Toy and hobby shops ask for a small radio-controlled car that can also take off and fly. It is for users of 14 and over, who play in living rooms, halls and on dry paving. They want to drive up to an obstacle, fly over it and drive on without touching the car. It must look like a car in both modes, and its lights must show which end is the nose. When the sticks are released in the air, it should hold its height. The user changes the battery without tools.

The car works with our existing 2.4 GHz handset and our charging lead for 3.7 V packs with a BT3.0 plug. Neither is part of this job.

We are a toy moulder with hand assembly. Our moulds take at most four side slides, and we have no paint line.

| Need | Target or limit |
|---|---|
| Yearly volume | 100,000 |
| Length, width, height | at most 200 × 115 × 75 mm |
| Mass, ready to fly | at most 100 g |
| Room under the belly | at least 8 mm |
| Driving speed | at least 0.8 m/s |
| Lift at half charge | at least 1.2 times the weight |
| Hovering time per charge | 0.07 h (about 4 minutes) |
| Power in a hover | at most 27 W |
| Hand on the side of the roof while pushing the car | 20 N down, wheels still free |
| Thumb on the bonnet | 8 N down, no contact with moving parts |
| Surroundings | dry, 0 to 35 °C |
| Cost of parts and assembly | at most 10 euros |

---

**Lift inside a car's outline**

Lift comes first, since every gram has to fly. I set a mass budget of 74 g, but the pieces add up to more: shell 13, frame with deck, covers and door 13.9, lift motors 20, propellers 1.4, wheels and axles 11, wheel drives 3.6, boards and small parts 7.6, cell 14.5. That is 85 g. I miss my budget but stay under the 100 g limit, and I use 85 g in every sum.

I weigh three layouts. Wheels that tip flat and carry rotors inside could be at most 57 mm across in a 115 mm width, with no body left between them, and they need four tilting drives. One coaxial pair in the middle could have a disc of about 109 mm, or 9,300 mm². That beats four 40 mm discs, which give 5,000 mm², but it needs a linkage to roll and pitch, and the cell and board would sit in the air stream. Four fixed rotors steer by motor speed alone, so they win.

They stand at x ±21 and y -63.5 and 35.5 mm, measured from midway between the axles, with the nose toward -y. Neighbouring blades clear each other and the shell's sides by about 2 mm. The rotors' centre is at y -14. I lay the cell flat under the middle, centred at y -15.1, which brings the centre of mass to about y -13.7.

Each rotor carries 85 / 4 = 21.3 gf. I allow 10% loss for the body above the blades and 9% for the frame below, so it must make 21.3 / (0.9 × 0.91) = 26 gf. I estimate 1.35 mN m for that, at 29,500 rpm. An 8.5 × 20 mm brushed coreless motor gives 0.56 mN m per ampere, so it takes 1.35 / 0.56 = 2.4 A, or about 2.6 A with its own friction. It is rated at 3 A. Brushless motors would each need a three-phase controller, which the cost aim rules out. The propeller sits directly on the 1 mm shaft, and the motor's own bushes carry it.

At full throttle I expect 36 gf a rotor on a half-full cell. That gives 4 × 36 × 0.9 × 0.91 / 85 = 1.39 times the weight. Each motor then draws about 3.5 A, or 4 A on a full cell, both above its rating, so the controller must keep this to bursts.

One 600 mAh, 30C cell can give 18 A, against about 14 A at full thrust and 16 A for seconds when it is full. The battery plug is rated at 15 A, with 30 A in bursts.

**Turning without a steering link**

A steered axle needs a servo and links. I drive the two front wheels separately instead, and the car turns by their difference in speed. The front axle carries (42.5 + 13.7) / 85 = 66% of the weight, or 0.55 N. Soft TPE tyres with a friction of 0.7 can turn the car with 0.7 × 0.55 × 47.5 = 18 mN m. The rear tyres must slide sideways, so they are hard HDPE. At a friction of 0.3 they resist with 0.3 × 0.28 × 85 = 7 mN m.

A 6 × 12 mm motor runs at 24,000 rpm under load. Three stages of module 0.3 (9:32, 9:32, 9:36) reduce this by 50.6, to 475 rpm. On a 40 mm tyre that is 1.0 m/s. The wheel gets 0.11 × 50.6 × 0.73 = 4 mN m, or 0.2 N at the floor. The two wheels together can turn the car with 2 × 0.2 × 47.5 = 19 mN m, which is enough against the rear tyres' 7. Two stages would need wheels of 64 teeth, 19.6 mm across, with more than twice the gear area of my three.

The gears lie in a trough in the frame. The axle runs in two whole bores of the frame, so the cover only keeps dirt out and holds the motor down.

**A hand on the roof**

The shell is one PP moulding with a 0.7 mm wall. Its bonnet, windscreen, roof and rear window are lattices that feed the rotors. At this volume a mould with four slides forms every opening at once. The colour is in the plastic, as we can't paint.

I don't want such thin walls to carry 20 N down to the frame. Behind each front window pillar a post hangs from the roof and stands on the deck, over a node of the frame's side truss. The force goes down the truss to the axles. A push above one post puts 20 × (83.5 / 95) × (46 / 85) = 9.5 N on the nearest front wheel, or 9.8 N with the car's weight. That wheel stands 5.6 mm outside the middle of its outer bearing. The 1.5 mm steel axle sees 9.8 × 5.6 / 0.33 = 166 MPa, and drawn C10C wire yields at about 300. As it turns under that load, its fatigue still has to be worked out.

Ribs under the bonnet's bars reach 3 mm below its surface. They leave about 8 mm above the propellers.

The frame is also PP, parted flat through its ribs, with one slide on each side for the truss windows, axle bores and pin seats. Each lift motor is pressed between three crush ribs, 8.3 mm across for an 8.5 mm can, and two clips hook over its top. The socket holds the lower 8 mm; between the clips, the rest stands bare in the air stream to cool.

Most ribs and posts draft by 0.6 degrees. One ABS rim serves all four wheels, moulded in silver. Gears are acetal and PA6, propellers PA6. The axles are headed from wire, knurled and plated. One bare light strip serves both ends, and gets white lamps for the nose or red ones for the tail.

**Wires, assembly and service**

The main board lies above the battery bay. It carries the inertial chip and a barometer under foam for holding height. The aerial is a quarter wave at 2.4 GHz, 31 mm of wire. Lift leads run in channels of the arms, light leads pass through clips between the rotors, and drive leads rise to the board's edges. All end in plugs on the board. The battery's socket hangs beside the bay, where fingers reach it from below.

Drive motors, gears and front axles go into the frame first, then the covers and rear axles. The wheels are pressed on while an anvil still fits between the axle heads. Lift motors, board, lights and plugs follow, then the deck, propellers and shell. Four screws from below hold the shell, so it comes off for service. Before it first goes on, a warning label of PP film is welded to each of its sides with a hot pad, as glue doesn't hold on PP. The battery goes in last, behind a snap door.

**What the sums leave open**

The model that follows still lacks the closer bars, lead clip and weight savings that I call for below. The bars and the clip hold up its release, and so do the savings unless the buyer accepts more power and tests still show enough lift and hovering time.

- Volume and tooling: met; the pieces I make are moulded, headed, die cut or made as circuit boards. No mould needs more than four slides, and no moulding is painted.
- A car's looks in both modes: met; the rotors stay inside the body, and nothing has to be folded or fitted between driving and flying.
- Size: met, 173.4 × 103.2 × 67.3 mm.
- Mass: met by estimate, 85 g, plus a few grams for the leads and the chips on the boards, which my sum leaves out.
- Belly: to be tested. It is 9.1 mm under the battery's leads as I lay them, but nothing holds their loop, so it could hang lower and snag. The frame must get a clip for it.
- Speed: met by calculation, 1.0 m/s.
- Lift: to be tested. I expect 1.39, but if the lattice costs 20% it falls to 1.23, and the mass of leads and chips lowers both figures a little. If the closer bars cost 4% as well, the lower one becomes 1.23 × 0.96 × 85/87 = 1.15, a miss that the weight savings must make up. Thrust must be measured with a shell on before moulds are cut.
- Hovering time: to be tested. At part throttle the cell gives about 7.8 A, less than the motors' 4 × 2.6 A, as their current runs on through the diodes between pulses. 7.8 A × 0.07 h = 0.55 Ah, which is 91% of the cell and leaves little. With 2 g of leads and chips it becomes 0.91 × (87/85)^1.5 = 94%. If the closer bars cost 4% of the lift, nothing is left: 0.94 / 0.96^1.5 = 100%.
- Power: missed by estimate, and to be tested. At 3.8 V, with 50 milliohms in the supply, 7.8 × (3.8 - 0.39) = 26.6 W, but 2 g of leads and chips make it 26.6 × (87/85)^1.5 = 27.5 W. Shell, frame and wheels must lose enough weight, though not where they carry the hand or the thumb, to make up for these and for the closer bars over the blades; if they can't, would the buyer accept more than 27 W?
- Roof, 20 N: to be tested. I estimate that the front arch sinks 2.4 of its 3.2 mm over the tyre. Here and on the bonnet, the test must use the lightened parts.
- Bonnet, 8 N: to be tested. I estimate 23 MPa in the ribs. How far they bend toward the propellers has to be worked out.
- Surroundings: to be tested. The motor cans may reach 70 °C in a hover, in PP sockets, so the creep of the crush ribs must be worked out for 35 °C air. At 0 °C the cell gives less, so lift and hovering time must be measured there before I settle on this cell.
- Height hold and handset link: to be tested, once the controller's program is written for the handset's protocol.
- Lights that show the nose: met; the nose has white lamps and the tail red ones. With the same lamps at both ends, only the height and shape of the openings would differ. The board is the same but the resistors suit the colour, which makes two strips to keep apart in assembly.
- Battery change and charging: met, without tools, and with one 3.7 V cell on a BT3.0 plug.
- Cost: not costed; parts and assembly must be priced against the 10 euros before release. Brushed motors, steering by wheel speed, the shared rim, one bare board for both light strips, and unpainted mouldings serve it.

One weakness is no target but matters: a bonnet cell is 12 mm long and about 30 mm wide, so a finger can reach the blades. The controller cuts the motors above 5.5 A, which limits the harm but doesn't prevent contact. Every opening of the shell that lets a test finger touch the blades, from above or from the side, must get closer bars. They cost lift and power, so thrust has to be measured with them in place. From below the blades stay within reach, as bars there would stand in the wash, so a label on each sill, below the door slots, warns against reaching under running rotors, and the manual must say the same. Whether that is enough for the buyer is still to be asked.

design.py (build123d, millimetres) builds the pieces and their assembly, and ends with product, the parts list, where each made piece names the folder of its shop programs. Its other words: bodies: what moves as one, the first standing still; joins: how the copies of a body hold; joints: a tree, each at 0 in the pose drawn; couples: gears, screws, belts and cables; rolls: how it runs on the floor; cables: drawn only; order: each copy with the way it comes from, and how far; show: about six seconds of the product at work; along: threaded on before the wire is fixed; yearly: how many are made in a year; spec: the ratings, loads, sizes and flows of such a product; turn: leaves its place by turning; drives: what moves each axis; balances: it walks, flies, swims or balances. Part 1 of 2:

FILE: design.py
"""Air-ground flying car: four rotors inside a lattice shell, and two driven front wheels.

The nose points to -y, the car's left is +x. Shell, frame, deck, covers and door are drawn where they sit in the car.
"""

import functools
from math import atan2, cos, degrees, hypot, pi, radians, sin, sqrt, tan

from build123d import *


# ---- axes
TYRE_D, WHEEL_X, WHEELBASE = 40, 47.5, 85  # WHEEL_X: the middle of a tyre
AXLE_Y, AXLE_Z = WHEELBASE / 2, TYRE_D / 2
ROTOR_X, ROTOR_YS, PROP_D = 21, (-63.5, 35.5), 40  # round the centre of mass
SIDES = (1, -1)  # left, right
DRAFT = 0.6
SCREW_D, SCREW_L, PILOT_D, CLEAR_D = 1.4, 4, 1.1, 1.6

# ---- shell
WALL = 0.7
SILL, CREASE, BELT = 17.5, 40.7, 43.4
TAIL_R, TAIL_CORNER = 400, 4.5
# plan outlines of the body: height, half width, nose, nose radius, corner radius, tail
PLANS = [(SILL, 44.1, -101.2, 70, 12, 72.3), (CREASE, 43.8, -100.9, 70, 12, 72), (47, 41.8, -96.8, 62, 9.5, 71.6), (70, 34.5, -90.5, 52, 4.5, 70.6)]
# crowned top faces: a point of the centre line (y, z), its slope, the crown's radius
BONNET, WINDSCREEN, ROOF, REAR_WINDOW = (-48, 55.3, 3.3, 330), (-16.5, 66.9, 20.3, 150), (0, 66.7, -0.6, 155), (43, 66.3, -35.5, 180)
EDGE_R = 1.2
# wheel arch and the room in it, from the lip inward: (x, radius)
ARCH = [(47.7, 24.1), (45.3, 25.4), (45, 26.1), (44.2, 26.8), (39, 27.3)]
ARCH_ROOM = [(49, 23.1), (47.1, 23.3), (44.6, 24.8), (43.3, 26), (37, 26.6)]
SIDE_WINDOWS = [[(39, 59.5), (22.6, 59.5), (22.6, 47.8), (42.8, 47.8)], [(18.6, 59.5), (-1.6, 59.5), (-1.6, 47.8), (18.6, 47.8)],
                [(-5.4, 59.5), (-14.5, 59.5), (-37.2, 50.8), (-35.6, 47.8), (-5.4, 47.8)]]
DOOR_Y, DOOR_PITCH, DOOR_W, DOOR_Z = -1.3, 12, 6.2, (23.6, 44.8)
LABEL, LABEL_Z = (28, 4.6, 0.1), 20.5  # the warning on each sill, below the door slots
CORNER_HOLE, CORNER_HOLE_R = [(-76.6, 27.2), (-76.6, 46.2), (-84.8, 46.2), (-88, 40), (-88, 27.2)], 3.6
NOSE_SLOT = (0, 36.2, 10, 20.4, 4.8)  # x, z, width, height, radius
LAMP_HOLE = (32.8, 38.6, 4.8, 10, 1.8)
LAMP_FIELD, LAMP_DEPTH = [(19.3, 41.6), (22.4, 34.8), (42, 29.2), (42, 41.6)], 0.6
TAIL_NOTCH, TAIL_SILL = (23, 26, 31, 5), 22  # x, width, top, radius
TAIL_VENT = (17, 38.3, 31, 7.5, 2)  # x, z, width, height, radius
BONNET_CELLS = [[(-15.6, -50.6), (0, -52), (15.6, -50.6), (14.6, -62.6), (0, -63.7), (-14.6, -62.6)],
                [(-14.4, -65.2), (0, -66.3), (14.4, -65.2), (12.8, -77), (0, -78.2), (-12.8, -77)],
                [(-12.4, -79.6), (0, -80.8), (12.4, -79.6), (10.8, -90.4), (0, -91.4), (-10.8, -90.4)]]
WING_CELLS = [[(20.6, -48.4), (36, -45.4), (35.8, -54.8), (19.4, -60)], [(19.1, -62.6), (35.7, -57.3), (35.4, -68.2), (17.4, -75.3)],
              [(17, -77.9), (35.3, -70.8), (34.8, -81.4), (15.2, -89.4)]]
SCREEN_CELLS = [[(-11.8, -22.6), (11.8, -22.6), (15.6, -46), (0, -47.6), (-15.6, -46)], [(14, -22.4), (33.4, -20.2), (36.4, -42), (18, -45.4)]]
BONNET_DEPTH = 3  # to the foot of the ribs under the bars
BONNET_RIBS = [[(0, -49.8), (15.6, -48.3), (19.4, -46.9), (41, -42.7)], [(0, -65), (14.5, -63.9), (19.2, -61.3), (41, -54.4)],
               [(0, -79.5), (12.6, -78.3), (17.2, -76.6), (41, -67.2)], [(18.2, -47.3), (16.9, -62.5), (14.9, -77.4), (12.4, -95)]]
BONNET_RIDGES = [((17.9, -44.6), (13.4, -87), 7, 0.6), ((37.9, -39.5), (36.9, -81), 4, 0.6)]  # cowl end, nose end, diameter, height at the cowl
REAR_CELLS = [[(-12, 45), (12, 45), (12, 68), (-12, 68)], [(14, 45), (32, 44), (35.6, 64), (14, 67.8)]]
ROOF_X, ROOF_YS, ROOF_BAR, ROOF_RAIL_X, ROOF_DEPTH = 33, (-14.4, 12.6, 39.6), 1.3, 7.4, 2.2
COLLAR = (-16.6, 17.4, 13.4, 4, 1.2)  # y, width, length, radius, wall
COLLAR_TOP, COLLAR_DEPTH, HEIGHT = (-10, 67.4, 6, 155), 2.8, 67.3
SHELL_POSTS, POST_D, POST_Z = [(18, -93), (37.5, 59)], 2.8, 19  # screwed to the frame
PILLAR_POST = (36, -3.5)  # stands on the deck

# ---- frame
FLOOR, PARTING, RIB_TOP, RIB = 14, 17.5, 18.5, 0.8
RAIL_X, RAIL_YS, RAIL_TOP, RAIL_T = 36, (-16, 11), 41, 1.3  # RAIL_YS: the posts that carry the deck
RAIL_KNEE, CARRIER_TOP = 17, 22  # from the knee the rail falls at 45 degrees, under the rear rotor, to the axle's carrier
TRUSS_STEP, TRUSS_BAR, TRUSS_Z = 7.3, 1.7, (20, 38)
LIFT_D, LIFT_L, LIFT_Z, LIFT_SHAFT = 8.5, 20, 16.2, (1, 5)  # an 8520 coreless motor
LIFT_TOP = LIFT_Z + LIFT_L
POD_D, POD_TOP, POD_GRIP, POD_SLIT = 10.5, 24.4, 0.2, 1.8  # POD_GRIP: of the crush ribs, on the diameter
CLIP_W, CLIP_T, HOOK, HOOK_H = 3, 1.2, 0.7, 1.3  # two clips hook over each motor's can
ARM_ROOTS, ARM_W, ARM_Z = ((10.5, -39.6), (10.5, 13.6)), 3.5, 12.4
OUTRIGGER, OUTRIGGER_TOP = (43.1, -72), 21  # keeps the shell's side off the front rotor
BAY_X, BAY_YS, BAY_Z, BAY_TOP = 10.5, (-38, 12), 13.2, 23.6
CATCH_W, CATCH_OUT, CATCH_Z = 11, 1.9, 14.8  # the bars that the door's tab and latch rest on
STRIP_L, STRIP_W, STRIP_T = 73, 4.6, 0.8
STRIP_SEATS, STRIP_POST_X = ((-85.5, 34.2), (64.5, 25)), ROTOR_X  # y and underside of each light strip
STRIP_HOLES = [(way * 0.9, 0) for way in SIDES]
LAMP_XS = [LAMP_HOLE[0] + way * 1.55 for way in SIDES]  # two lamps behind each lamp hole and tail notch
LAMP = (1.6, 1.1, 0.6)  # width, depth, height

# ---- deck and battery door
DECK_T, PEG_D, PEG_HOLE = 0.8, 1.58, 1.5
DECK_Z = RAIL_TOP + DECK_T
HOOD_X, HOOD_YS, BEAM_W = 9.5, (-35, 12.6), 4
LATCH_W, LATCH_T, LATCH_TOP, LATCH_GAP, BARB = 10, 1.2, 23, 2.1, 1  # frees at about 3 N
LATCH_Y = BAY_YS[1] + RIB - 0.1  # the outer face of the latch's free leg
SEAT_L, SEAT_Z, BARB_Z = 0.6, CATCH_Z + 0.2, CATCH_Z + 0.9  # the barb's flat seat, and its tip, which stands higher because it dips as the latch bends
HEEL_Y, HEEL_Z = BAY_YS[0] - RIB + 0.15, BAY_Z + RIB  # the tab's heel bears on the front bar against the latch's push
DOOR_RIB_X, DOOR_RIB_Z, TAB_Z = 7.6, 10.5, 11.3  # two ribs carry the cell, and stand lower than the latch's finger tab

# ---- wheel drive, on the front axle, which carries two thirds of the weight: three spur stages of module 0.3, 50.6 to 1
MODULE, PINION_TEETH, WHEEL_TEETH, SHIFT = 0.3, 9, (32, 32, 36), 0.4
CENTRES = [MODULE * (PINION_TEETH + z) / 2 for z in WHEEL_TEETH]
DRIVE_Y, *PIN_YS = (sum(CENTRES[k:]) - AXLE_Y for k in range(3))
BOX_X, BOX_PAD, END_PLAY = (35, 41), 1.8, 0.15  # the gear room, and the length of a bearing
BOX_TOP, MESH_WAY = AXLE_Z + 2.2, 0.6  # the trough's rim lies above the bores; a gear goes down that far ahead of its place
GEAR_X, GEAR_L, GEAR_W = BOX_X[0] + END_PLAY, BOX_X[1] - BOX_X[0] - 2 * END_PLAY, 1.3
PINION_L, GEAR_PLANES = 2.7, (0.3, 2.1, 3.9)  # where the three wheels start, along their hubs
PIN_D, PIN_L, PIN_HOLE, AXLE_D, AXLE_L, AXLE_HEAD = 0.8, 8, 0.76, 1.5, 15, (2.6, 0.6)
PIN_X = (sum(BOX_X) - PIN_L) / 2
GEAR_BORE, BEARING_DS = 0.9, (1.6, 1.7)  # front and rear; gears and driven axles have 0.1 of play, as more would part the fine teeth
AXLE_X = BOX_X[0] - BOX_PAD - END_PLAY  # under the head, which stops on its bearing as the output gear meets the outer wall
KNURLS = ((3, 7), (10.6, 14.4))  # for the output gear and for the wheel, from the head
DRIVE_D, DRIVE_L, DRIVE_SHAFT = 6, 12, (0.8, 3.2)  # a 612 coreless motor
DRIVE_X = BOX_X[0] - RIB - 0.1  # its front face
PINION_X = GEAR_X + 0.05
COVER_SCREWS, EAR_T, MOTOR_SQUEEZE = ((29.5, DRIVE_Y + 6.2), (38, -AXLE_Y - 8.4)), 1.1, 0.2  # a rib in the cover bears on the motor

# ---- wheel
RIM_W, RIM_R, RIM_WALL, LUG_R, LUGS, LUG_SPAN = 8.2, 18, 0.95, 18.9, 4, 44
INNER_LUG_R, TYRE_GRIP = 18.3, 0.4  # a hard tyre snaps over the inner lugs, a soft one is stretched on
SNAP_ROOM, RECESS_R = 0.25, INNER_LUG_R + 0.2  # a recess in the hard tyre's inner face gives it room to click in behind those lugs
SPOKES, SPOKE_D, BEAD_D = 5, 1.3, 1.5
SPOKE_ENDS = ((5.8, 2.45, 22), (16.85, 0.2, 3.6))  # radius, height and half the split angle, at the dish and at the barrel
DISH, DISH_T = ((2.15, 1.85), (4.4, 2.2), (6.5, 2.9)), 1.05  # the hollow face round the hub: radius and height
HUB_D, HUB_Z, HUB_FLOOR = 3.6, (-4.4, 2.1), 0.9  # the bore's floor stops on the axle's tip
TYRE_W, TYRE_WALL, TREADS, TREAD_DEPTH = RIM_W - 2 * RIM_WALL, 1.05, 36, 0.4
HARD_TYRE_WALL = 1.2
CROWN_DROP, TREAD_W, TREAD_SLANT, TREAD_FLARE = 0.6, 1.05, 30, 44
WHEEL_TURNS = (88, 197)

# ---- propeller: radius, width and rise of the blade
BLADES, BLADE_T, BLADE_EDGE, BLADE_Z, PROP_HUB, PROP_GAP = 4, 0.8, 0.35, 3.2, (3.2, 5.4), 0.8
BLADE_ROWS = [(1, 2, 1.5), (3.5, 3.8, 2.6), (7, 5.6, 3.2), (11, 6, 2.9), (15, 5.4, 2.1), (18, 4.2, 1.4), (PROP_D / 2 - 0.1, 2.4, 0.7)]
PROP_Z = LIFT_TOP + PROP_GAP

# ---- electrics
CELL, CELL_AT = (20, 43, 9), (0, -15.1, 14)  # a 902040 pouch cell, 3 longer with its protection board
CELL_END = CELL_AT[1] + CELL[1] / 2
CELL_STOP, CELL_LEAD_YS, CELL_LEAD_Z = CELL_END + 0.5, (CELL_END - 2.2, CELL_END - 4.2), CELL_AT[2] + 1.8  # the leads leave through a notch in the bay's left wall
BOARD, BOARD_AT = (40, 38, 0.8), (0, -11, 28)
BOARD_SCREWS, BOARD_PEGS = ((-6.5, -16.5), (6.5, 16.5)), ((6.5, -16.5), (-6.5, 16.5))
SOCKET_X, SOCKET_PITCH, SOCKET, PLUG_H = 17, 1.25, (4.25, 3.2, 4.2), 5.7  # Molex PicoBlade, for the small currents
SOCKETS = {"left drive": (1, -7), "right drive": (-1, -7), "nose lights": (1, -1), "tail lights": (-1, 8.9)}
LIFT_PITCH, LIFT_PIN, LIFT_SOCKET, LIFT_PLUG_H = 2.5, 1, (6, 4, 6), 9.6  # BT2.0, with estimated sizes
LIFT_SOCKETS = {"front left": (1, -15), "front right": (-1, -15), "rear left": (1, 15), "rear right": (-1, 15)}
# The battery's socket and the switch hang under the board, left and right of the bay, where the belly is open to the fingers.
POWER_AT, POWER_PITCH, POWER_PIN, POWER_SOCKET, POWER_PLUG_H = (16, 6), 3.5, 1.5, (8, 4.4, 7), 13  # BT3.0, with estimated sizes
POWER_PINS = [(POWER_AT[0] - side * POWER_PITCH / 2, POWER_AT[1]) for side in SIDES]
SWITCH_AT, SWITCH, SWITCH_KNOB, SWITCH_TRAVEL, SWITCH_PITCH = (-17, 1.1), (3.9, 8.6, 4), (2, 12), 2, 2.5
SWITCH_PINS = [(SWITCH_AT[0], SWITCH_AT[1] + k * SWITCH_PITCH) for k in (-1, 0, 1)]
BARO_AT, AERIAL_AT, AERIAL_L = (-10.5, 7.5), (0, -16.9), 31
PAD = (5, 3, 1)  # foam over the barometer: side, thickness, radius
WIRE_D, LIFT_WIRE_D, POWER_WIRE_D = 0.55, 0.8, 1.6  # over thin insulation: AWG 32, 26 and 20

UP = (Align.CENTER, Align.CENTER, Align.MIN)
DOWN = (Align.CENTER, Align.CENTER, Align.MAX)


# ---------------------------------------------------------------- outlines and plain solids

def outline(points, radius=0):
    """A polygon as a face, with round corners."""
    face = Face(Wire.make_polygon([(*p, 0) for p in points]))
    face = face if face.normal_at().Z > 0 else -face
    return face.fillet_2d(radius, face.vertices()) if radius else face


def flipped(points, side=-1):
    return [(side * x, y) for x, y in points]


def rect(x0, x1, y0, y1):
    return [(x0, y0), (x1, y0), (x1, y1), (x0, y1)]


def slot(u, v, width, height, radius):
    return outline(rect(u - width / 2, u + width / 2, v - height / 2, v + height / 2), radius)


def bar(a, b, width):
    """The corners of a straight bar from a to b."""
    k = width / 2 / hypot(b[0] - a[0], b[1] - a[1])
    u, v = (a[1] - b[1]) * k, (b[0] - a[0]) * k
    return [(a[0] - u, a[1] - v), (b[0] - u, b[1] - v), (b[0] + u, b[1] + v), (a[0] + u, a[1] + v)]


def toward(a, b, distance):
    """The point that far from a on the way to b."""
    k = distance / hypot(b[0] - a[0], b[1] - a[1])
    return a[0] + (b[0] - a[0]) * k, a[1] + (b[1] - a[1]) * k


def prism(face, plane, start, end):
    """A flat outline laid on a plane and drawn along its normal."""
    return Solid.extrude(plane.offset(start) * face, plane.z_dir * (end - start))


def block(x0, x1, y0, y1, z0, z1):
    return Solid.make_box(abs(x1 - x0), abs(y1 - y0), abs(z1 - z0), Plane((min(x0, x1), min(y0, y1), min(z0, z1))))


def rod(start, end, d):
    way = Vector(end) - Vector(start)
    return Solid.make_cylinder(d / 2, way.length, Plane(start, z_dir=way))


def post(x, y, z0, z1, d, draft=DRAFT):
    """A round pin of diameter d at z0 that narrows toward z1 (widens, with a negative draft)."""
    return Solid.make_cone(d / 2, d / 2 - abs(z1 - z0) * tan(radians(draft)), abs(z1 - z0), Plane((x, y, z0), x_dir=(0.6, 0.8, 0), z_dir=(0, 0, z1 - z0)))


def tapered(points, z0, z1, draft=DRAFT):
    """A polygon at z0 whose sides lean in toward z1 (out, with a negative draft)."""
    inset, corners, far = abs(z1 - z0) * tan(radians(draft)), [Vector(*p) for p in points], []
    hand = 1 if sum(a.cross(b).Z for a, b in zip(corners, corners[1:] + corners[:1])) > 0 else -1
    for k, p in enumerate(corners):
        m, n = (Vector(0, 0, hand).cross(e.normalized()) for e in (p - corners[k - 1], corners[(k + 1) % len(corners)] - p))
        far.append(p + (m + n) * (inset / (1 + m.dot(n))) + Vector(0, 0, z1))
    near = [p + Vector(0, 0, z0) for p in corners]
    walls = [[near[k - 1], near[k], far[k], far[k - 1]] for k in range(len(near))]
    return Solid(Shell([Face(Wire.make_polygon(ring)) for ring in (near, far, *walls)])).fix()


def both(*shapes):
    """Left-hand features and their right-hand twins."""
    return [*shapes, *(s.mirror(Plane.YZ) for s in shapes)]


def pilot_hole(x, y, z, way):
    """The cored hole for a tapping screw, with its lead-in, from a face at z."""
    return post(x, y, z, z + way * SCREW_L, PILOT_D + 0.05).fuse(post(x, y, z, z + way * 0.3, PILOT_D + 0.4, 40))


# ---------------------------------------------------------------- shell

def plan(z, half, nose, nose_r, corner_r, tail, inset=0):
    """One plan outline of the body: bowed nose and tail, round corners, straight sides."""
    ends = []
    for way, tip, bow, corner in ((-1, nose, nose_r, corner_r), (1, tail, TAIL_R, TAIL_CORNER)):
        centre = Vector(0, tip - way * bow, z)
        knee = centre + Vector(half - corner, way * sqrt((bow - corner) ** 2 - (half - corner) ** 2))
        out, r = (knee - centre).normalized(), corner - inset
        ends.append([Vector(0, tip - way * inset, z), knee + out * r, knee + (out + Vector(1, 0)).normalized() * r, knee + Vector(r, 0)])
    edges = [Edge.make_three_point_arc(Vector(-b.X, b.Y, z), a, b) for a, b, _, _ in ends]
    for side in SIDES:
        front, rear = ([Vector(side * p.X, p.Y, z) for p in end[1:]] for end in ends)
        edges += [Edge.make_three_point_arc(*front), Edge.make_line(front[2], rear[2]), Edge.make_three_point_arc(*rear)]
    return Wire([edges[k] for k in (0, 2, 3, 4, 1, 7, 6, 5)])


@functools.cache
def hull(inset=0):
    """The sides, nose and tail, or a room that far inside them."""
    (_, *sill), *leaning = PLANS
    return Solid.make_loft([plan(SILL - inset, *sill, inset), *(plan(*row, inset * 1.1) for row in leaning)], ruled=True)


def crown(y, z, slope, radius, inset=0):
    """All that lies under a crowned top face."""
    along, up = Vector(0, cos(radians(slope)), sin(radians(slope))), Vector(0, -sin(radians(slope)), cos(radians(slope)))
    return Solid.make_cylinder(radius - inset, 500, Plane(Vector(0, y, z) - up * radius - along * 250, x_dir=-up, z_dir=along))


@functools.cache
def skin(inset=0):
    """The closed car body, or a room that far inside it."""
    cabin = block(-50, 50, -110, 80, 10, 75) & crown(*ROOF, inset) & crown(*WINDSCREEN, inset) & crown(*REAR_WINDOW, inset)
    bonnet = block(-50, 50, -110, 0, 10, 75) & crown(*BONNET, inset)
    return ((cabin + bonnet) & hull(inset)).solid()


def arches(profile, bottom):
    """The four wheel arches as full solids: a half round over the axle, with straight legs."""
    def ring(x, y, r):
        legs = Wire.make_polygon([(x, y + r, AXLE_Z), (x, y + r, bottom), (x, y - r, bottom), (x, y - r, AXLE_Z)], close=False)
        return Wire([Edge.make_three_point_arc((x, y - r, AXLE_Z), (x, y, AXLE_Z + r), (x, y + r, AXLE_Z)), *legs.edges()])
    return both(*(Solid.make_loft([ring(x, y, r) for x, r in profile], ruled=True) for y in (-AXLE_Y, AXLE_Y)))


def side_openings(end):
    """The left windows, door slots and corner opening, drawn out to x = end. The slots stop short of the pillar's post."""
    low, high = DOOR_Z
    doors = [slot(DOOR_Y + k * DOOR_PITCH, high, DOOR_W, 2 * (high - low), DOOR_W / 2 - 0.1) & outline(rect(-30, 30, 0, high)) for k in (-1, 0, 1)]
    windows = [*(outline(w, 1.5) for w in SIDE_WINDOWS), outline(CORNER_HOLE, CORNER_HOLE_R)]
    return [*(prism(w, Plane.YZ, 35, end) for w in windows), *(prism(d.face(), Plane.YZ, 39, end) for d in doors)]


def nose_openings():
    """The middle slot and the two lamp holes, in x and z."""
    return [slot(*NOSE_SLOT), *(slot(side * LAMP_HOLE[0], *LAMP_HOLE[1:]) for side in SIDES)]


def tail_openings():
    """Two notches that show the tail lights, with a raised sill between them and a vent over each, in x and z."""
    x, width, top, radius = TAIL_NOTCH
    notches = outline(rect(-x, x, 10, TAIL_SILL)) + [slot(side * x, SILL, width, 2 * (top - SILL), radius) for side in SIDES]
    return [notches.face(), *(slot(side * TAIL_VENT[0], *TAIL_VENT[1:]) for side in SIDES)]


def top_openings():
    """The cells of bonnet, windscreen, roof and rear window, in plan."""
    y, width, length, radius, _ = COLLAR
    front, middle, rear = ROOF_YS
    bars = [bar((side * (ROOF_X + 1.5), a), (-side * (ROOF_X + 1.5), b), ROOF_BAR) for side in SIDES for a, b in ((front, middle), (middle, rear))]
    bars += [bar((side * ROOF_RAIL_X, front - 1), (side * ROOF_RAIL_X, rear + 1), ROOF_BAR) for side in SIDES]
    roof = outline(rect(-ROOF_X, ROOF_X, front, rear)) - [outline(b) for b in bars] - slot(0, y, width - 0.4, length - 0.4, radius)
    pairs = [flipped(c, side) for c in (*WING_CELLS, SCREEN_CELLS[1], REAR_CELLS[1]) for side in SIDES]
    return [*(f for f in roof.faces() if f.area > 15), *(outline(c, 1.2) for c in (*BONNET_CELLS, SCREEN_CELLS[0], REAR_CELLS[0], *pairs))]


def lamp_fields(grow=0):
    (x0, z0), (x1, z1), (x2, z2), (x3, z3) = LAMP_FIELD
    field = [(x0 - 3.3 * grow, z0 + 5 * grow), (x1 - grow, z1 - grow), (x2, z2 - grow), (x3, z3 + 5 * grow)]
    return [prism(outline(flipped(field, side)), Plane.XZ, 80, 105) for side in SIDES]


def lamp_floor(inset=0):
    """The upright face at the bottom of the lamp fields, run on up into the leaning nose."""
    (_, *sill), (_, *crease) = PLANS[:2]
    return Solid.make_loft([plan(SILL, *sill, LAMP_DEPTH + inset), plan(CREASE + 6, *crease, LAMP_DEPTH + inset + 0.1)], ruled=True)


def shell_posts():
    """The posts that hang in the shell, each tied to the nearest wall by a web."""
    nose, tail = SHELL_POSTS
    posts = []
    for (x, y), foot, d, web, (u, v) in ((nose, POST_Z, POST_D, POST_Z + 1.2, (2, -9)), (tail, POST_Z, POST_D, 42, (9, 0)), (PILLAR_POST, DECK_Z, POST_D - 0.2, 48, (9, 0))):
        posts.append(post(x, y, foot, 68, d, -DRAFT) + tapered(bar((x, y), (x + u, y + v), WALL), web, 68, -DRAFT))
    return both(*posts)


def bonnet_ribs():
    """A rib under each of the bonnet's bars, so that a thumb can't push them into the blades."""
    runs = [(a, b) for line in BONNET_RIBS for side in SIDES for a, b in zip(flipped(line, side), flipped(line, side)[1:])]
    first, *rest = (outline(bar(toward(a, b, -0.2), toward(b, a, -0.2), WALL)) for a, b in runs)
    return prism((first + rest).face(), Plane.XY, BELT, 60) - crown(*BONNET, BONNET_DEPTH)


def bonnet_ridges():
    """Raised lines on the two lengthwise bars and on the wings, which run out toward the nose."""
    y0, z0, slope, radius = BONNET
    sunk = lambda x, y, depth: (x, y, z0 + (y - y0) * tan(radians(slope)) - radius + sqrt(radius ** 2 - x ** 2) - depth)
    return both(*(rod(sunk(*cowl, d / 2 - height), sunk(*nose, d / 2 + 0.05), d) for cowl, nose, d, height in BONNET_RIDGES))


@functools.cache
def make_shell():
    lean = (PLANS[1][1] - PLANS[2][1]) / (PLANS[2][0] - CREASE)
    belt_x = PLANS[1][1] - (BELT - CREASE) * lean
    belt_line = rod((belt_x - 0.85, 10 - AXLE_Y, BELT - 0.3), (belt_x - 0.85, 63.5, BELT - 0.3), 2.5) & block(belt_x - 0.6, 50, -50, 70, 0, 50)
    # the room inside, less what hangs in it: deep roof bars, the bonnet's ribs, a backing for the lamp fields, posts
    roof_bars = block(-ROOF_X - 0.8, ROOF_X + 0.8, ROOF_YS[0] - 0.8, ROOF_YS[2] + 0.8, 55, 70) - crown(*ROOF, ROOF_DEPTH)
    backings = [pad - lamp_floor(WALL) for pad in lamp_fields(WALL)]
    room = skin(WALL) + arches(ARCH_ROOM, SILL - 1) - roof_bars - backings - shell_posts() - bonnet_ribs()
    y, width, length, radius, wall = COLLAR
    collar = prism(slot(0, y, width, length, radius), Plane.XY, 55, HEIGHT) & crown(*COLLAR_TOP) - crown(*COLLAR_TOP, COLLAR_DEPTH)
    cuts = [*both(*side_openings(50)), *(prism(f, Plane.XZ, 85, 105) for f in nose_openings()), *(prism(f, Plane.XZ, -75, -65) for f in tail_openings())]
    recesses = [field - lamp_floor() for field in lamp_fields()]
    flares, cells = arches(ARCH, SILL), [prism(f, Plane.XY, 42.5, 70) for f in top_openings()]
    with BuildPart() as shell:
        add(skin())
        crowned = [f for f in shell.faces() if f.geom_type == GeomType.CYLINDER and f.center().Z > 50]
        fillet([e for e in shell.edges() if sum(any(e.is_same(g) for g in f.edges()) for f in crowned) == 1], EDGE_R)
        add([*flares, *both(belt_line), *bonnet_ridges()])
        add(room, mode=Mode.SUBTRACT)
        add(recesses, mode=Mode.SUBTRACT)
        add([*cells, *cuts], mode=Mode.SUBTRACT)
        add(collar)
        add(prism(slot(0, y, width - 2 * wall, length - 2 * wall, radius - wall), Plane.XY, 55, 70), mode=Mode.SUBTRACT)
        add(both(*(pilot_hole(x, y, POST_Z, 1) for x, y in SHELL_POSTS)), mode=Mode.SUBTRACT)
    return shell.part


# ---------------------------------------------------------------- frame

def rib(points, top=RIB_TOP, bottom=FLOOR):
    """A wall of the frame, drafted both ways from the parting."""
    return [tapered(points, PARTING, top), tapered(points, PARTING, bottom)]


def boss(x, y, d, top, bottom=FLOOR):
    return [post(x, y, PARTING, top, d), post(x, y, PARTING, bottom, d)]


def pegged_post(x, y):
    """A post whose peg, with a lead-in, is pressed through the deck. The shell's pillars keep the deck down."""
    return [*boss(x, y, 2.7, RAIL_TOP), rod((x, y, RAIL_TOP - 1), (x, y, DECK_Z + 0.2), PEG_D), post(x, y, DECK_Z + 0.2, DECK_Z + 0.6, PEG_D, 25)]


def gear_room(grow):
    """The side outline that the gears sweep, grown by a gap or a wall, drawn across the gearbox."""
    radii = (MODULE * (PINION_TEETH / 2 + 2.5), *(MODULE * (z / 2 + 1 - SHIFT) for z in WHEEL_TEETH[::2]))
    (y0, r0), (y1, r1), (y2, r2) = ((y, r + grow) for y, r in zip((DRIVE_Y, PIN_YS[0], 0.15 - AXLE_Y - MESH_WAY), radii))
    a, b = (pi / 2 + atan2(r - q, sqrt(d * d - (r - q) ** 2)) for q, r, d in ((r0, r1, y0 - y1), (r1, r2, y1 - y2)))
    at = lambda y, r, angle: Vector(y - r * cos(angle), AXLE_Z + r * sin(angle))
    edges = [Edge.make_three_point_arc(at(y0, r0, a), at(y0, r0, pi), at(y0, r0, -a)), Edge.make_three_point_arc(at(y2, r2, b), at(y2, r2, 0), at(y2, r2, -b))]
    for up in SIDES:
        edges += [Edge.make_line(at(y0, r0, up * a), at(y1, r1, up * a)), Edge.make_three_point_arc(*(at(y1, r1, up * t) for t in (a, (a + b) / 2, b))), Edge.make_line(at(y1, r1, up * b), at(y2, r2, up * b))]
    return prism(Face(Wire(edges)), Plane.YZ, 30, 45)


def gearbox_plan(wall):
    return rect(BOX_X[0] - wall, BOX_X[1] + wall, -AXLE_Y - 6.25 - wall, DRIVE_Y + 2.3 + wall)


def bearing_pads():
    """Thicker places in the gearbox's walls for the pins and the axle."""
    inner, outer = BOX_X[0] - BOX_PAD, BOX_X[1] + BOX_PAD
    return [*(rect(inner, PIN_X + PIN_L, y - 1.3, y + 1.3) for y in PIN_YS), rect(inner, outer, -AXLE_Y - 1.9, -AXLE_Y + 1.9)]


def across(x0, x1, y, d):
    """A round that lies across the car, at the axles' height."""
    return rod((x0, y, AXLE_Z), (x1, y, AXLE_Z), d)


def motor_seat():
    """The drive motor's seat, half in the frame and the rest in the cover."""
    return across(DRIVE_X - DRIVE_L - 0.1, DRIVE_X + 0.05, DRIVE_Y, DRIVE_D)


def gear_trough():
    """The gear room in the frame, open upward, with the slot for the motor's shaft."""
    shaft = tapered(rect(DRIVE_X - 0.5, BOX_X[0] + 0.5, DRIVE_Y - 0.8, DRIVE_Y + 0.8), AXLE_Z - 0.8, BOX_TOP + 1, -DRAFT)
    return [tapered(gearbox_plan(0), AXLE_Z, AXLE_Z - 8) & gear_room(0.3), tapered(gearbox_plan(0), AXLE_Z, BOX_TOP + 1, -DRAFT), shaft]


def cover_hollows():
    return [tapered(gearbox_plan(0), BOX_TOP - 0.5, AXLE_Z + 8) & gear_room(0.3), motor_seat()]


def pods():
    """The two left motor sockets, each with the root of its arm."""
    return [((ROTOR_X, y), root) for y, root in zip(ROTOR_YS, ARM_ROOTS)]


def pod_bore(pod, root):
    """A drafted bore with three straight crush ribs that grip the motor's can, each with a lead-in."""
    back = (Vector(*pod) - Vector(*root)).normalized() * (LIFT_D / 2 - POD_GRIP / 2 + 0.6)
    feet = [Vector(*pod) + back.rotate(Axis.Z, angle) for angle in (-125, 0, 125)]
    ribs = [rod((p.X, p.Y, LIFT_Z), (p.X, p.Y, POD_TOP - 1), 1.2).fuse(post(p.X, p.Y, POD_TOP - 1, POD_TOP - 0.2, 1.2, 25)) for p in feet]
    return post(*pod, LIFT_Z, POD_TOP + 1, LIFT_D + 0.1, -DRAFT) - ribs


def clip_plan(pod, root, width):
    """A band through a motor socket, square to its arm."""
    a, b, _, _ = bar(root, pod, 2 * POD_D)
    return bar(b, toward(b, pod, 2 * POD_D), width)


def clip_window(pod, root):
    """The room between two clips, from under their hooks down through the socket's floor."""
    foot, top = ARM_Z - 0.5, LIFT_TOP + 0.05
    return post(*pod, top, foot, LIFT_D + 0.12, -DRAFT) & tapered(clip_plan(pod, root, CLIP_W + 0.3), foot, top)


def motor_clips(pod, root):
    """Two clips that rise from a socket and hook over the can, which stands bare in the rotor's wash between them."""
    top, mouth = LIFT_TOP + HOOK_H, LIFT_D - 2 * HOOK
    blank = post(*pod, top, PARTING, LIFT_D + 0.1 + 2 * CLIP_T, -DRAFT) & tapered(clip_plan(pod, root, CLIP_W), PARTING, top)
    return blank - post(*pod, LIFT_TOP + 0.05, LIFT_TOP + 0.3, mouth, -DRAFT) - post(*pod, LIFT_TOP + 0.3, top + 0.1, mouth + 0.02, -38)


def frame_wells():
    """The hollows that open upward: motor sockets with their slits, lead channels, gear troughs and seats, the door's catches."""
    wells = [*gear_trough(), motor_seat()]
    for pod, root in pods():
        wells += [pod_bore(pod, root), post(*pod, ARM_Z + RIB, LIFT_Z + 1, LIFT_D - 1.3, -DRAFT),
                  tapered(bar(toward(root, pod, 1.6), pod, POD_SLIT), ARM_Z + RIB, POD_TOP + 1, -DRAFT)]
    catches = [tapered(rect(-CATCH_W / 2, CATCH_W / 2, y + way * RIB, y + way * (RIB + CATCH_OUT + 0.4)), CATCH_Z, PARTING + 1, -DRAFT) for y, way in zip(BAY_YS, (-1, 1))]
    return [*both(*wells), *catches]


def frame_bays():
    """The hollows that open downward: the battery bay, the notches for its door and its leads, the clips' windows, the screw heads' wells."""
    front, rear = BAY_YS
    bay = [(-BAY_X, front), (BAY_X, front), (BAY_X, CELL_STOP), (BAY_X - 2, CELL_STOP), (BAY_X - 2, CELL_STOP + 1.1), (BAY_X, CELL_STOP + 1.1), (BAY_X, rear)]
    bay += flipped(bay[2:])[::-1]
    notches = [tapered(rect(-CATCH_W / 2, CATCH_W / 2, front - RIB - 0.05, rear + RIB + 0.05), BAY_Z - 0.5, CATCH_Z + 2.5),
               tapered(rect(BAY_X - 1, BAY_X + 2, CELL_LEAD_YS[1] - 1.2, CELL_LEAD_YS[0] + 1.2), BAY_Z - 0.5, CELL_LEAD_Z + 1.4)]
    wells = [*(post(x, y, FLOOR, POST_Z - 0.9, 3.2) for x, y in SHELL_POSTS), *(clip_window(*pod) for pod in pods())]
    return [tapered(bay, ARM_Z - 0.5, BAY_TOP), *notches, *both(*wells)]


def rail_outline(front, bottom, top, inset=0):
    """A side rail in y and z: level under the deck, then falling toward the rear axle."""
    foot = RAIL_KNEE + RAIL_TOP - inset * sqrt(2)
    return outline([(front, bottom), (foot - bottom, bottom), (foot - top, top), (front, top)])


def truss_windows():
    """The triangles of a side rail, in y and z. Two bars meet under the shell's pillar."""
    (front, rear), (low, high) = RAIL_YS, TRUSS_Z
    nodes = [(PILLAR_POST[1] + k * TRUSS_STEP, (high, low)[k % 2]) for k in range(-2, 5)]
    bars = [bar((rear, low - 1), (rear, high + 1), 3.2), *(bar(a, b, TRUSS_BAR) for a, b in zip(nodes, nodes[1:]))]
    return [f for f in (rail_outline(front + 1.8, low, high, 2.4) - [outline(b) for b in bars]).faces() if f.area > 10]


def frame_side_cores():
    """What the left slide forms: the rail's windows, the whole bores of both axles and the gear pins' blind seats, each with a lead-in."""
    mouth = lambda x, y, d, way: Solid.make_cone(d / 2, d / 2 + 0.3, 0.5, Plane((x - way * 0.3, y, AXLE_Z), z_dir=(way, 0, 0)))
    pins = [across(PIN_X, 60, y, PIN_HOLE).fuse(mouth(PIN_X + PIN_L, y, PIN_HOLE, 1), across(PIN_X + PIN_L + 0.2, 60, y, 2)) for y in PIN_YS]
    axles = [across(32, 60, y, d) for y, d in zip((-AXLE_Y, AXLE_Y), BEARING_DS)]
    return [*(prism(f, Plane.YZ, RAIL_X - 1, 60) for f in truss_windows()), *pins, *axles]


def frame_side():
    """The solids of the frame's left half."""
    (front_pod, _), (rear_pod, _) = pods()
    (nose, tail), (motor_screw, axle_screw) = SHELL_POSTS, COVER_SCREWS
    inner, outer, thin = BOX_X[0] - BOX_PAD, BOX_X[1] + BOX_PAD, RIB + 0.1
    parts = []
    # motor sockets on their arms, and from each a rib to a light strip's post
    for (pod, root), (strip_y, strip_z), top in zip(pods(), STRIP_SEATS, (AXLE_Z + 1, RIB_TOP)):
        parts += [*boss(*pod, POD_D, POD_TOP, ARM_Z), motor_clips(pod, root), *rib(bar(toward(root, pod, -1.5), pod, ARM_W), bottom=ARM_Z)]
        parts += rib(bar(pod, (STRIP_POST_X, strip_y), RAIL_T if top > RIB_TOP else thin), top) + boss(STRIP_POST_X, strip_y, 3, strip_z, FLOOR)
    # side rail with its posts and pegs, a deep rib to each axle, and a cross rib to the bay
    rail, keel = rib(bar((RAIL_X, RAIL_YS[0]), (RAIL_X, AXLE_Y), RAIL_T), RAIL_TOP)
    profile = rail_outline(RAIL_YS[0], PARTING, RAIL_TOP) + outline(rect(RAIL_KNEE, AXLE_Y, PARTING, CARRIER_TOP))
    parts += [rail & prism(profile.face(), Plane.YZ, 30, 45), keel, *(s for y in RAIL_YS for s in pegged_post(RAIL_X, y))]
    parts += rib(bar((RAIL_X, PIN_YS[0]), (RAIL_X, RAIL_YS[0]), RAIL_T + 0.2), BOX_TOP, ARM_Z)
    parts += rib(bar((BAY_X, BAY_YS[1] + RIB / 2 - 0.1), (RAIL_X, RAIL_YS[1]), thin))
    # rear axle carrier with its beam to the motor socket; its walls run on as a fork to the shell's rear boss
    parts += rib(rect(inner, outer, AXLE_Y - 2.1, AXLE_Y + 2.1), CARRIER_TOP) + rib(bar(rear_pod, (inner + 1.4, AXLE_Y - 1.7), RAIL_T), CARRIER_TOP - 0.5)
    for x, way in zip(BOX_X, (-1, 1)):
        parts += rib(bar((x + way * RAIL_T / 2, AXLE_Y + 1.5), (tail[0] + way * 1.2, tail[1]), RAIL_T - 0.3), POST_Z + 0.4, 15.2)
    parts += boss(*tail, 5, POST_Z + 0.7, 15)
    # the shell's front boss, and the outrigger with its brace
    parts += boss(*nose, 5, POST_Z + 0.7, 16.7) + rib(bar((STRIP_POST_X, STRIP_SEATS[0][0]), nose, 2), POST_Z + 0.6, 16.8)
    tip = (OUTRIGGER[0] - 1, OUTRIGGER[1])
    parts += [post(*tip, PARTING, OUTRIGGER_TOP + 0.5, 2, 5), *(tapered(bar(a, tip, thin), PARTING, OUTRIGGER_TOP) for a in (front_pod, axle_screw))]
    # gear trough with its beams to the bay and to the motor socket, the motor's cradle and the bosses for the cover
    upper, lower = rib(gearbox_plan(RIB + 0.05), BOX_TOP, 12)
    parts += [upper, lower & gear_room(0.3 + RIB), *(s for pad in bearing_pads() for s in rib(pad, BOX_TOP, 16.5))]
    parts += rib(bar((BAY_X, BAY_YS[0] + 1), (inner + 1.6, 0.8 - AXLE_Y), 1.5), bottom=BAY_Z + 0.2) + rib(bar(front_pod, axle_screw, 1.1), AXLE_Z)
    parts += rib(bar((BAY_X, DRIVE_Y), (RAIL_X, DRIVE_Y), 1.1), bottom=BAY_Z + 0.2)
    for x in (DRIVE_X - DRIVE_L + 3, DRIVE_X - 3):
        parts += rib(rect(x - 0.55, x + 0.55, DRIVE_Y - 3.9, DRIVE_Y + 3.9), AXLE_Z, 15.5)
    parts += boss(*motor_screw, 3.2, BOX_TOP, 15.5) + boss(*axle_screw, 3.2, BOX_TOP) + rib(bar(axle_screw, (axle_screw[0], -AXLE_Y - 4), 2), BOX_TOP, FLOOR + 0.2)
    return parts + rib(bar(motor_screw, (DRIVE_X - 3, DRIVE_Y + 3.5), 1.2), bottom=16) + rib(bar(motor_screw, (RAIL_X, RAIL_YS[0]), thin), AXLE_Z, 16)


def board_places(points):
    return [(BOARD_AT[0] + x, BOARD_AT[1] + y) for x, y in points]


@functools.cache
def make_frame():
    front, rear = BAY_YS
    side, wells, bays, cores = frame_side(), frame_wells(), frame_bays(), frame_side_cores()
    with BuildPart() as frame:
        # battery bay with the bars for its door, and the ties between left and right
        add(rib(rect(-BAY_X - RIB, BAY_X + RIB, front - RIB, rear + RIB), BAY_TOP + RIB, BAY_Z))
        add(rib(rect(-CATCH_W / 2 - 0.9, CATCH_W / 2 + 0.9, front - RIB - CATCH_OUT, rear + RIB + CATCH_OUT), PARTING + 0.5, BAY_Z))
        add([s for y in ROTOR_YS for s in rib(bar((-ROTOR_X, y), (ROTOR_X, y), RIB + 0.1))])
        add(both(*side))
        # on each tie a clip for the light leads, which run between the rotors
        add(both(*(tapered(rect(0.6, 1.45, y - 0.4, y + 0.4), RIB_TOP - 0.5, RIB_TOP + 2) for y in ROTOR_YS)))
        add([post(x, y, BAY_TOP, BOARD_AT[2], 3.2) for x, y in board_places(BOARD_SCREWS + BOARD_PEGS)])
        add([rod((x, y, BAY_TOP), (x, y, BOARD_AT[2] + 1.2), CLEAR_D - 0.2) for x, y in board_places(BOARD_PEGS)])
        add(wells, mode=Mode.SUBTRACT)
        add(bays, mode=Mode.SUBTRACT)
        add(both(*cores), mode=Mode.SUBTRACT)
        # windows in the bay's roof cool the cell
        with BuildSketch(Plane.XY.offset(BAY_TOP - 1)):
            with Locations(BOARD_AT[:2]):
                with GridLocations(1, 15, 1, 2):
                    RectangleRounded(18, 13.4, 2)
            with Locations((0, BAY_YS[0] + 4.6)):
                RectangleRounded(14, 6, 2)
            with Locations((0, BAY_YS[1] - 4.8)):
                RectangleRounded(8, 7, 2)
        extrude(amount=3, mode=Mode.SUBTRACT)
        # the gap between the rear bearings, the seats of the shell's posts, screw holes
        add(both(*(tapered(rect(*BOX_X, AXLE_Y - 1.2, AXLE_Y + 1.2), PARTING, z, -DRAFT) for z in (FLOOR - 1, 25))), mode=Mode.SUBTRACT)
        add(both(*(post(x, y, POST_Z, POST_Z + 1, POST_D + 0.2, -10) for x, y in SHELL_POSTS), *(rod((x, y, FLOOR), (x, y, POST_Z + 1), CLEAR_D) for x, y in SHELL_POSTS)), mode=Mode.SUBTRACT)
        add([*both(*(pilot_hole(x, y, BOX_TOP, -1) for x, y in COVER_SCREWS)), *(pilot_hole(x, y, BOARD_AT[2], -1) for x, y in board_places(BOARD_SCREWS))], mode=Mode.SUBTRACT)
        add(both(*(pilot_hole(STRIP_POST_X, y, z, -1) for y, z in STRIP_SEATS)), mode=Mode.SUBTRACT)
    return frame.part


@functools.cache
def make_left_gear_cover():
    """A lid that keeps dirt from the gears and holds the motor down. The wheel's load stays in the frame."""
    top, back, crest = AXLE_Z + 8, DRIVE_X - DRIVE_L / 2 - 1, AXLE_Z + DRIVE_D / 2
    dome = tapered(gearbox_plan(RIB), BOX_TOP, top) & gear_room(0.3 + RIB)
    cap = across(back, BOX_X[0], DRIVE_Y, DRIVE_D + 2 * RIB) & tapered(rect(back, BOX_X[0], DRIVE_Y - 5, DRIVE_Y + 5), BOX_TOP, top)
    flange, hollows = tapered(gearbox_plan(RIB), BOX_TOP, BOX_TOP + RIB), cover_hollows()
    with BuildPart() as cover:
        add([dome, flange, cap])
        with BuildSketch(Plane.XY.offset(BOX_TOP)):
            for (x, y), root in zip(COVER_SCREWS, (DRIVE_Y, -AXLE_Y - 5)):
                add(outline(bar((x, y), (x, root), 3.6)))
            with Locations(*COVER_SCREWS):
                Circle(1.8)
                Circle(CLEAR_D / 2, mode=Mode.SUBTRACT)
        extrude(amount=EAR_T)
        add(hollows, mode=Mode.SUBTRACT)
        add(tapered(rect(back + 0.8, back + 4, DRIVE_Y - 0.5, DRIVE_Y + 0.5), crest + 0.2, crest - MOTOR_SQUEEZE, 45))
    return cover.part


def make_right_gear_cover():
    left = make_left_gear_cover()
    with BuildPart() as cover:
        add(left)
        mirror(about=Plane.YZ, mode=Mode.REPLACE)
    return cover.part


def make_deck():
    """The hood over the board, with the cross beams that tie the side rails together."""
    front, rear = HOOD_YS
    hood = rect(-HOOD_X, HOOD_X, front, rear)
    with BuildPart() as deck:
        with BuildSketch(Plane.XY.offset(RAIL_TOP)):
            add([outline(hood, 1), *(slot(side * RAIL_X, sum(RAIL_YS) / 2, BEAM_W, RAIL_YS[1] - RAIL_YS[0] + BEAM_W, 1.8) for side in SIDES)])
            add([outline(bar((-RAIL_X, y), (RAIL_X, y), BEAM_W)) for y in RAIL_YS])
            with Locations((0, -25.5)):
                RectangleRounded(13, 13, 1.5, mode=Mode.SUBTRACT)
            with Locations((0, sum(RAIL_YS) / 2)):
                with GridLocations(8, 1, 2, 1):
                    RectangleRounded(5.6, 21, 1.5, mode=Mode.SUBTRACT)
            with Locations(*((side * RAIL_X, y) for side in SIDES for y in RAIL_YS)):
                Circle(PEG_HOLE / 2, mode=Mode.SUBTRACT)
        extrude(amount=DECK_T)
        # skirts of the hood, deeper at its ends, and a rib under each beam
        add(both(tapered(rect(HOOD_X - 1.2, HOOD_X - 0.3, front + 0.4, rear - 0.4), RAIL_TOP, RAIL_TOP - 2.8)))
        add([tapered(rect(0.3 - HOOD_X, HOOD_X - 0.3, y - 0.5, y + 0.5), RAIL_TOP, RAIL_TOP - 9) for y in (front + 0.9, rear - 0.9)])
        add(both(*(tapered(bar((HOOD_X - 1, y), (RAIL_X - 1.8, y), 0.85), RAIL_TOP, RAIL_TOP - 2.2) for y in RAIL_YS)))
        add(both(*(post(HOOD_X - 1.1, y, RAIL_TOP, BAY_TOP + RIB, 1.7) for y in (front + 1.1, rear - 1.1))))  # the hood stands on the bay's roof
    return deck.part


def latch_outline():
    """The door's U spring, in y and z: up from the door, over a bevelled corner, and down to a finger tab, with a barb and its lead-in on the way."""
    free = BAY_YS[1] - 0.15
    root, inside, tip = free - 2 * LATCH_T - LATCH_GAP, free - LATCH_T, BAY_YS[1] + RIB + BARB
    return [(root - 0.1, BAY_Z), (root + 0.1, LATCH_TOP), (free - 0.9, LATCH_TOP), (free - 0.3, LATCH_TOP - 1), (free - 0.1, CATCH_Z + 2.4), (LATCH_Y, CATCH_Z + 2.3),
            (tip, BARB_Z + 0.3), (tip, BARB_Z), (LATCH_Y + SEAT_L, SEAT_Z), (LATCH_Y, SEAT_Z), (LATCH_Y - 0.05, TAB_Z), (inside + 0.6, TAB_Z),
            (inside - 0.05, CATCH_Z), (inside - 0.3, LATCH_TOP - LATCH_T), (root + LATCH_T + 0.1, LATCH_TOP - LATCH_T), (root + LATCH_T - 0.05, BAY_Z)]


def make_battery_door():
    front, rear = BAY_YS
    latch, toe = latch_outline(), front - RIB - 1.4
    tab = [(front + 0.15, BAY_Z), (HEEL_Y, HEEL_Z), (HEEL_Y, CATCH_Z + 0.05), (toe, CATCH_Z + 0.05), (toe, CATCH_Z + 0.7), (front - RIB, CATCH_Z + 1.15),
           (HEEL_Y + 1, CATCH_Z + 1.15), (front + 1.2, BAY_Z)]
    spring = prism(outline(latch), Plane.YZ, -LATCH_W, LATCH_W) & tapered(rect(-LATCH_W / 2, LATCH_W / 2, 0, 30), TAB_Z - 0.5, LATCH_TOP + 1)
    # the lengthwise ribs run out at the tab and stand on each side of the latch; a cross rib backs the latch's root
    runner = prism(outline([(front + 1.2, BAY_Z + 0.1), (front + 8, DOOR_RIB_Z), (rear + RIB, DOOR_RIB_Z), (rear + 2, BAY_Z), (rear - 0.5, BAY_Z), (rear - 0.6, BAY_Z + 0.1)]), Plane.YZ, 0, BAY_X)
    ribs = both(tapered(rect(DOOR_RIB_X - 0.45, DOOR_RIB_X + 0.45, front, rear + 3), BAY_Z, DOOR_RIB_Z - 1) & runner)
    ribs.append(tapered(rect(-DOOR_RIB_X, DOOR_RIB_X, latch[0][0] + 0.1, latch[0][0] + 1), BAY_Z, TAB_Z))
    with BuildPart() as door:
        with BuildSketch(Plane.XY.offset(BAY_Z)):
            add(outline(rect(0.2 - BAY_X, BAY_X - 0.2, front + 0.9, rear - 0.15), 0.8))
            add(outline(rect(-LATCH_W / 2 - 1.1, LATCH_W / 2 + 1.1, latch[-1][0], rear)), mode=Mode.SUBTRACT)
            with Locations(*((side * BAY_X, CELL_STOP + 0.55) for side in SIDES)):
                Rectangle(4.5, 2, mode=Mode.SUBTRACT)  # round the cell's stops
            with Locations((0, CELL_AT[1])):
                with GridLocations(4.4, 18, 3, 2):
                    SlotOverall(16, 3.2, rotation=90, mode=Mode.SUBTRACT)  # vents
        extrude(amount=RIB)
        add([spring, prism(outline(tab), Plane.YZ, -LATCH_W / 2, LATCH_W / 2), *ribs])
    return door.part

# ---------------------------------------------------------------- gears and axle

def teeth(count, shift):
    """An involute gear's outline, 20 degrees, with a tooth on +x; a pinion's tips are cut back."""
    pitch, alpha = MODULE * count / 2, radians(20)
    base, root, tip = pitch * cos(alpha), pitch - MODULE * (1.25 - shift), pitch + MODULE * (shift + (0.85 if shift > 0 else 1))
    involute = lambda r: (t := sqrt(max(r * r / base / base - 1, 0))) - atan2(t, 1)
    half = lambda r: (pi / 2 + 2 * shift * tan(alpha) - 0.05) / count + involute(pitch) - involute(r)
    start, edges = max(base, root), []
    for k in range(count):
        at = lambda r, angle: Vector(r, 0).rotate(Axis.Z, degrees(angle) + 360 * k / count)
        for way in SIDES:
            edges.append(Edge.make_three_point_arc(*(at(r, way * half(r)) for r in (start, (2 * start + tip) / 3, tip))))
            edges.append(Edge.make_line(at(root, way * half(start)), at(start, way * half(start))))
        edges += [Edge.make_line(at(tip, -half(tip)), at(tip, half(tip))), Edge.make_line(at(root, half(start)), at(root, 2 * pi / count - half(start)))]
    face = Face(Wire(edges))
    return face if face.normal_at().Z > 0 else -face


def press_bore(d, depth):
    """A blind bore from z = 0, with a lead-in. Its floor stops on the shaft's tip."""
    return rod((0, 0, 0), (0, 0, depth), d).fuse(post(0, 0, 0, 0.3, d + 0.25, 30))


def propeller_bore():
    return press_bore(LIFT_SHAFT[0] - 0.05, LIFT_SHAFT[1] - PROP_GAP)


def make_pinion():
    with BuildPart() as pinion:
        extrude(teeth(PINION_TEETH, SHIFT), PINION_L)
        add(press_bore(DRIVE_SHAFT[0] - 0.05, DRIVE_X + DRIVE_SHAFT[1] - PINION_X), mode=Mode.SUBTRACT)
    return pinion.part


def compound_gear(stage):
    """A wheel and the next stage's pinion on one hub, which turns on a pin."""
    start = GEAR_PLANES[stage]
    with BuildPart() as gear:
        Cylinder(1.08, GEAR_L, align=UP)
        add(prism(teeth(WHEEL_TEETH[stage], -SHIFT), Plane.XY, start, start + GEAR_W))
        add(prism(teeth(PINION_TEETH, SHIFT), Plane.XY, start + GEAR_W, GEAR_PLANES[stage + 1] + GEAR_W + 0.3))
        Cylinder(GEAR_BORE / 2, GEAR_L, align=UP, mode=Mode.SUBTRACT)
        add(post(0, 0, GEAR_L, GEAR_L - 0.3, GEAR_BORE + 0.25, 30), mode=Mode.SUBTRACT)
    return gear.part


def make_first_gear():
    return compound_gear(0)


def make_second_gear():
    return compound_gear(1)


def make_output_gear():
    start = GEAR_PLANES[2]
    with BuildPart() as gear:
        add([post(0, 0, start, 0, 3.1), post(0, 0, start, GEAR_L, 3.1)])
        add(prism(teeth(WHEEL_TEETH[2], -SHIFT), Plane.XY, start, start + GEAR_W))
        Cylinder(AXLE_D / 2 - 0.03, GEAR_L, align=UP, mode=Mode.SUBTRACT)
        add(post(0, 0, 0, 0.3, AXLE_D + 0.2, 30), mode=Mode.SUBTRACT)
    return gear.part


def axle_profile():
    """Radius and length, from the middle of the head round to the middle of the tip."""
    head_d, head_h = AXLE_HEAD
    r = AXLE_D / 2
    return [(0, -head_h), (head_d / 2 - 0.2, -head_h), (head_d / 2, 0.2 - head_h), (head_d / 2, 0), (r, 0), (r, AXLE_L - 0.3), (r - 0.15, AXLE_L), (0, AXLE_L)]


def make_axle():
    with BuildPart() as axle:
        with BuildSketch(Plane.XZ):
            add(outline(axle_profile()))
        revolve(axis=Axis.Z)
    return axle.part


# ---------------------------------------------------------------- wheel

def sector(radius, middle, span):
    rays = [Vector(2 * radius, 0).rotate(Axis.Z, middle + way * span / 2) for way in SIDES]
    return (Face(Wire.make_circle(radius)) & outline([(0, 0), *((p.X, p.Y) for p in rays)])).face()


def make_rim():
    """The outer face looks to +z. Four lugs on each edge keep the tyre on."""
    edge, bore, hub, ring = RIM_W / 2, RIM_R - RIM_WALL, HUB_D / 2, SPOKE_ENDS[1][1]
    lugs = [prism(sector(r, 360 * (k + turn) / LUGS, LUG_SPAN), Plane.XY, way * (edge - RIM_WALL), way * edge) for k in range(LUGS) for r, way, turn in ((LUG_R, 1, 0.5), (INNER_LUG_R, -1, 0))]
    ends = [[Vector(r, 0, z).rotate(Axis.Z, way * split) for r, z, split in SPOKE_ENDS] for way in SIDES]
    spokes = [rod(root, tip, SPOKE_D).fuse(Solid.make_sphere(BEAD_D / 2, Plane(root, z_dir=tip - root))) for root, tip in ends]
    back, tip = [(r, z - DISH_T) for r, z in DISH], AXLE_X + AXLE_L - WHEEL_X
    with BuildPart() as rim:
        Cylinder(RIM_R, RIM_W)
        add(lugs)
        # the deep barrel, down to the ring that the spokes end on
        with BuildSketch(Plane.XZ):
            Polygon((0, -edge), (bore, -edge), (bore - 0.05, ring - 0.7), (bore - 0.9, ring - 0.55), (bore - 0.9, ring + 0.55), (bore - 0.12, ring + 0.9), (bore, edge), (0, edge), align=None)
        revolve(axis=Axis.Z, mode=Mode.SUBTRACT)
        # dish and hub
        with BuildSketch(Plane.XZ):
            with BuildLine():
                ThreePointArc(*DISH)
                Line(DISH[2], back[2])
                ThreePointArc(*back)
                Polyline(back[0], (hub, back[0][1]), (hub - 0.1, HUB_Z[0]), (0, HUB_Z[0]), (0, HUB_Z[1]), (DISH[0][0] - 0.05, HUB_Z[1]), DISH[0])
            make_face()
        revolve(axis=Axis.Z)
        with PolarLocations(0, SPOKES):
            add(spokes)
        add(Pos(0, 0, HUB_Z[0]) * press_bore(AXLE_D - 0.02, tip - HUB_Z[0]), mode=Mode.SUBTRACT)  # the axle's knurl bites into it
        add(post(0, 0, HUB_Z[1], tip + HUB_FLOOR, AXLE_D), mode=Mode.SUBTRACT)
    return rim.part


def tyre_section(seat, drop=0):
    r, half = TYRE_D / 2 - drop, TYRE_W / 2
    side = r - CROWN_DROP
    return Face(Wire([Edge.make_three_point_arc((side, 0, -half), (r, 0, 0), (side, 0, half)), *Wire.make_polygon([(side, 0, half), (seat, 0, half), (seat, 0, -half), (side, 0, -half)], close=False).edges()]))


def tyre_hollow(seat, wall, recess=0):
    """The room between a tyre's two beads. Behind a recess the inner bead stands back, and keeps its width."""
    crest, bead = TYRE_D / 2 - wall, TYRE_W / 2 - 0.9
    a, b = (RIM_R + 0.3, 0, recess - bead), (RIM_R + 0.3, 0, bead)
    section = Wire([Edge.make_three_point_arc(a, (crest, 0, recess / 2), b), *Wire.make_polygon([b, (seat - 1, 0, bead), (seat - 1, 0, recess - bead), a], close=False).edges()])
    return Solid.revolve(Face(section), 360, Axis.Z)


def lug_recess(depth):
    """A drafted step in a tyre's inner face, whose floor catches behind the rim's inner lugs."""
    return post(0, 0, depth - TYRE_W / 2, -TYRE_W / 2, 2 * RECESS_R, -5)


def tread_groove():
    """One slanted groove from the crown to the shoulder, with flared sides that let the mould's slides go."""
    half, ends = TYRE_W / 2, []
    for z, r in ((0.1, TYRE_D / 2 + 0.05), (half + 0.3, TYRE_D / 2 - CROWN_DROP)):
        y = z * tan(radians(TREAD_SLANT)) - 0.9
        flank = [(r + up, TREAD_W / 2 + up * tan(radians(TREAD_FLARE))) for up in (-0.5, 0.3)]
        ends.append(Wire.make_polygon([(x, y + way * w, z) for way in SIDES for x, w in flank[::way]]))
    return Solid.make_loft(ends, ruled=True)


def treaded_ring(seat, wall, recess=0):
    """A hollow tyre with two staggered rows of slanted grooves, the same at the front and the rear."""
    groove = tread_groove()
    grooves = [row.rotate(Axis.Z, 360 * (k + stagger) / TREADS) for row, stagger in ((groove, 0), (groove.mirror(Plane.XY), 0.5)) for k in range(TREADS)]
    with BuildPart() as ring:
        revolve(tyre_section(seat), Axis.Z)
        add(grooves, mode=Mode.SUBTRACT)
        revolve(tyre_section(seat, TREAD_DEPTH), Axis.Z)
        add(tyre_hollow(seat, wall, recess), mode=Mode.SUBTRACT)
    return ring.part


def make_front_tyre():
    """Soft; it stands on two beads, and four dogs between the rim's inner lugs take the drive."""
    seat = RIM_R - TYRE_GRIP
    dogs = [prism(sector(LUG_R, 360 * (k + 0.5) / LUGS, 360 / LUGS - LUG_SPAN) - Face(Wire.make_circle(seat)), Plane.XY, 0.1 - RIM_W / 2, -TYRE_W / 2) for k in range(LUGS)]
    ring = treaded_ring(seat, TYRE_WALL)
    with BuildPart() as tyre:
        add(ring)
        add(dogs)
    return tyre.part


def make_rear_tyre():
    """Hard, so that it slides in a turn, with a lead-in and a recess for the rim's inner lugs."""
    ring = treaded_ring(RIM_R, HARD_TYRE_WALL, SNAP_ROOM)
    with BuildPart() as tyre:
        add(ring)
        add(lug_recess(SNAP_ROOM), mode=Mode.SUBTRACT)
        add(post(0, 0, SNAP_ROOM - TYRE_W / 2, TYRE_W / 2, 2 * RIM_R, -DRAFT), mode=Mode.SUBTRACT)
        add(post(0, 0, TYRE_W / 2, TYRE_W / 2 - 0.6, 2 * INNER_LUG_R, 35), mode=Mode.SUBTRACT)
    return tyre.part
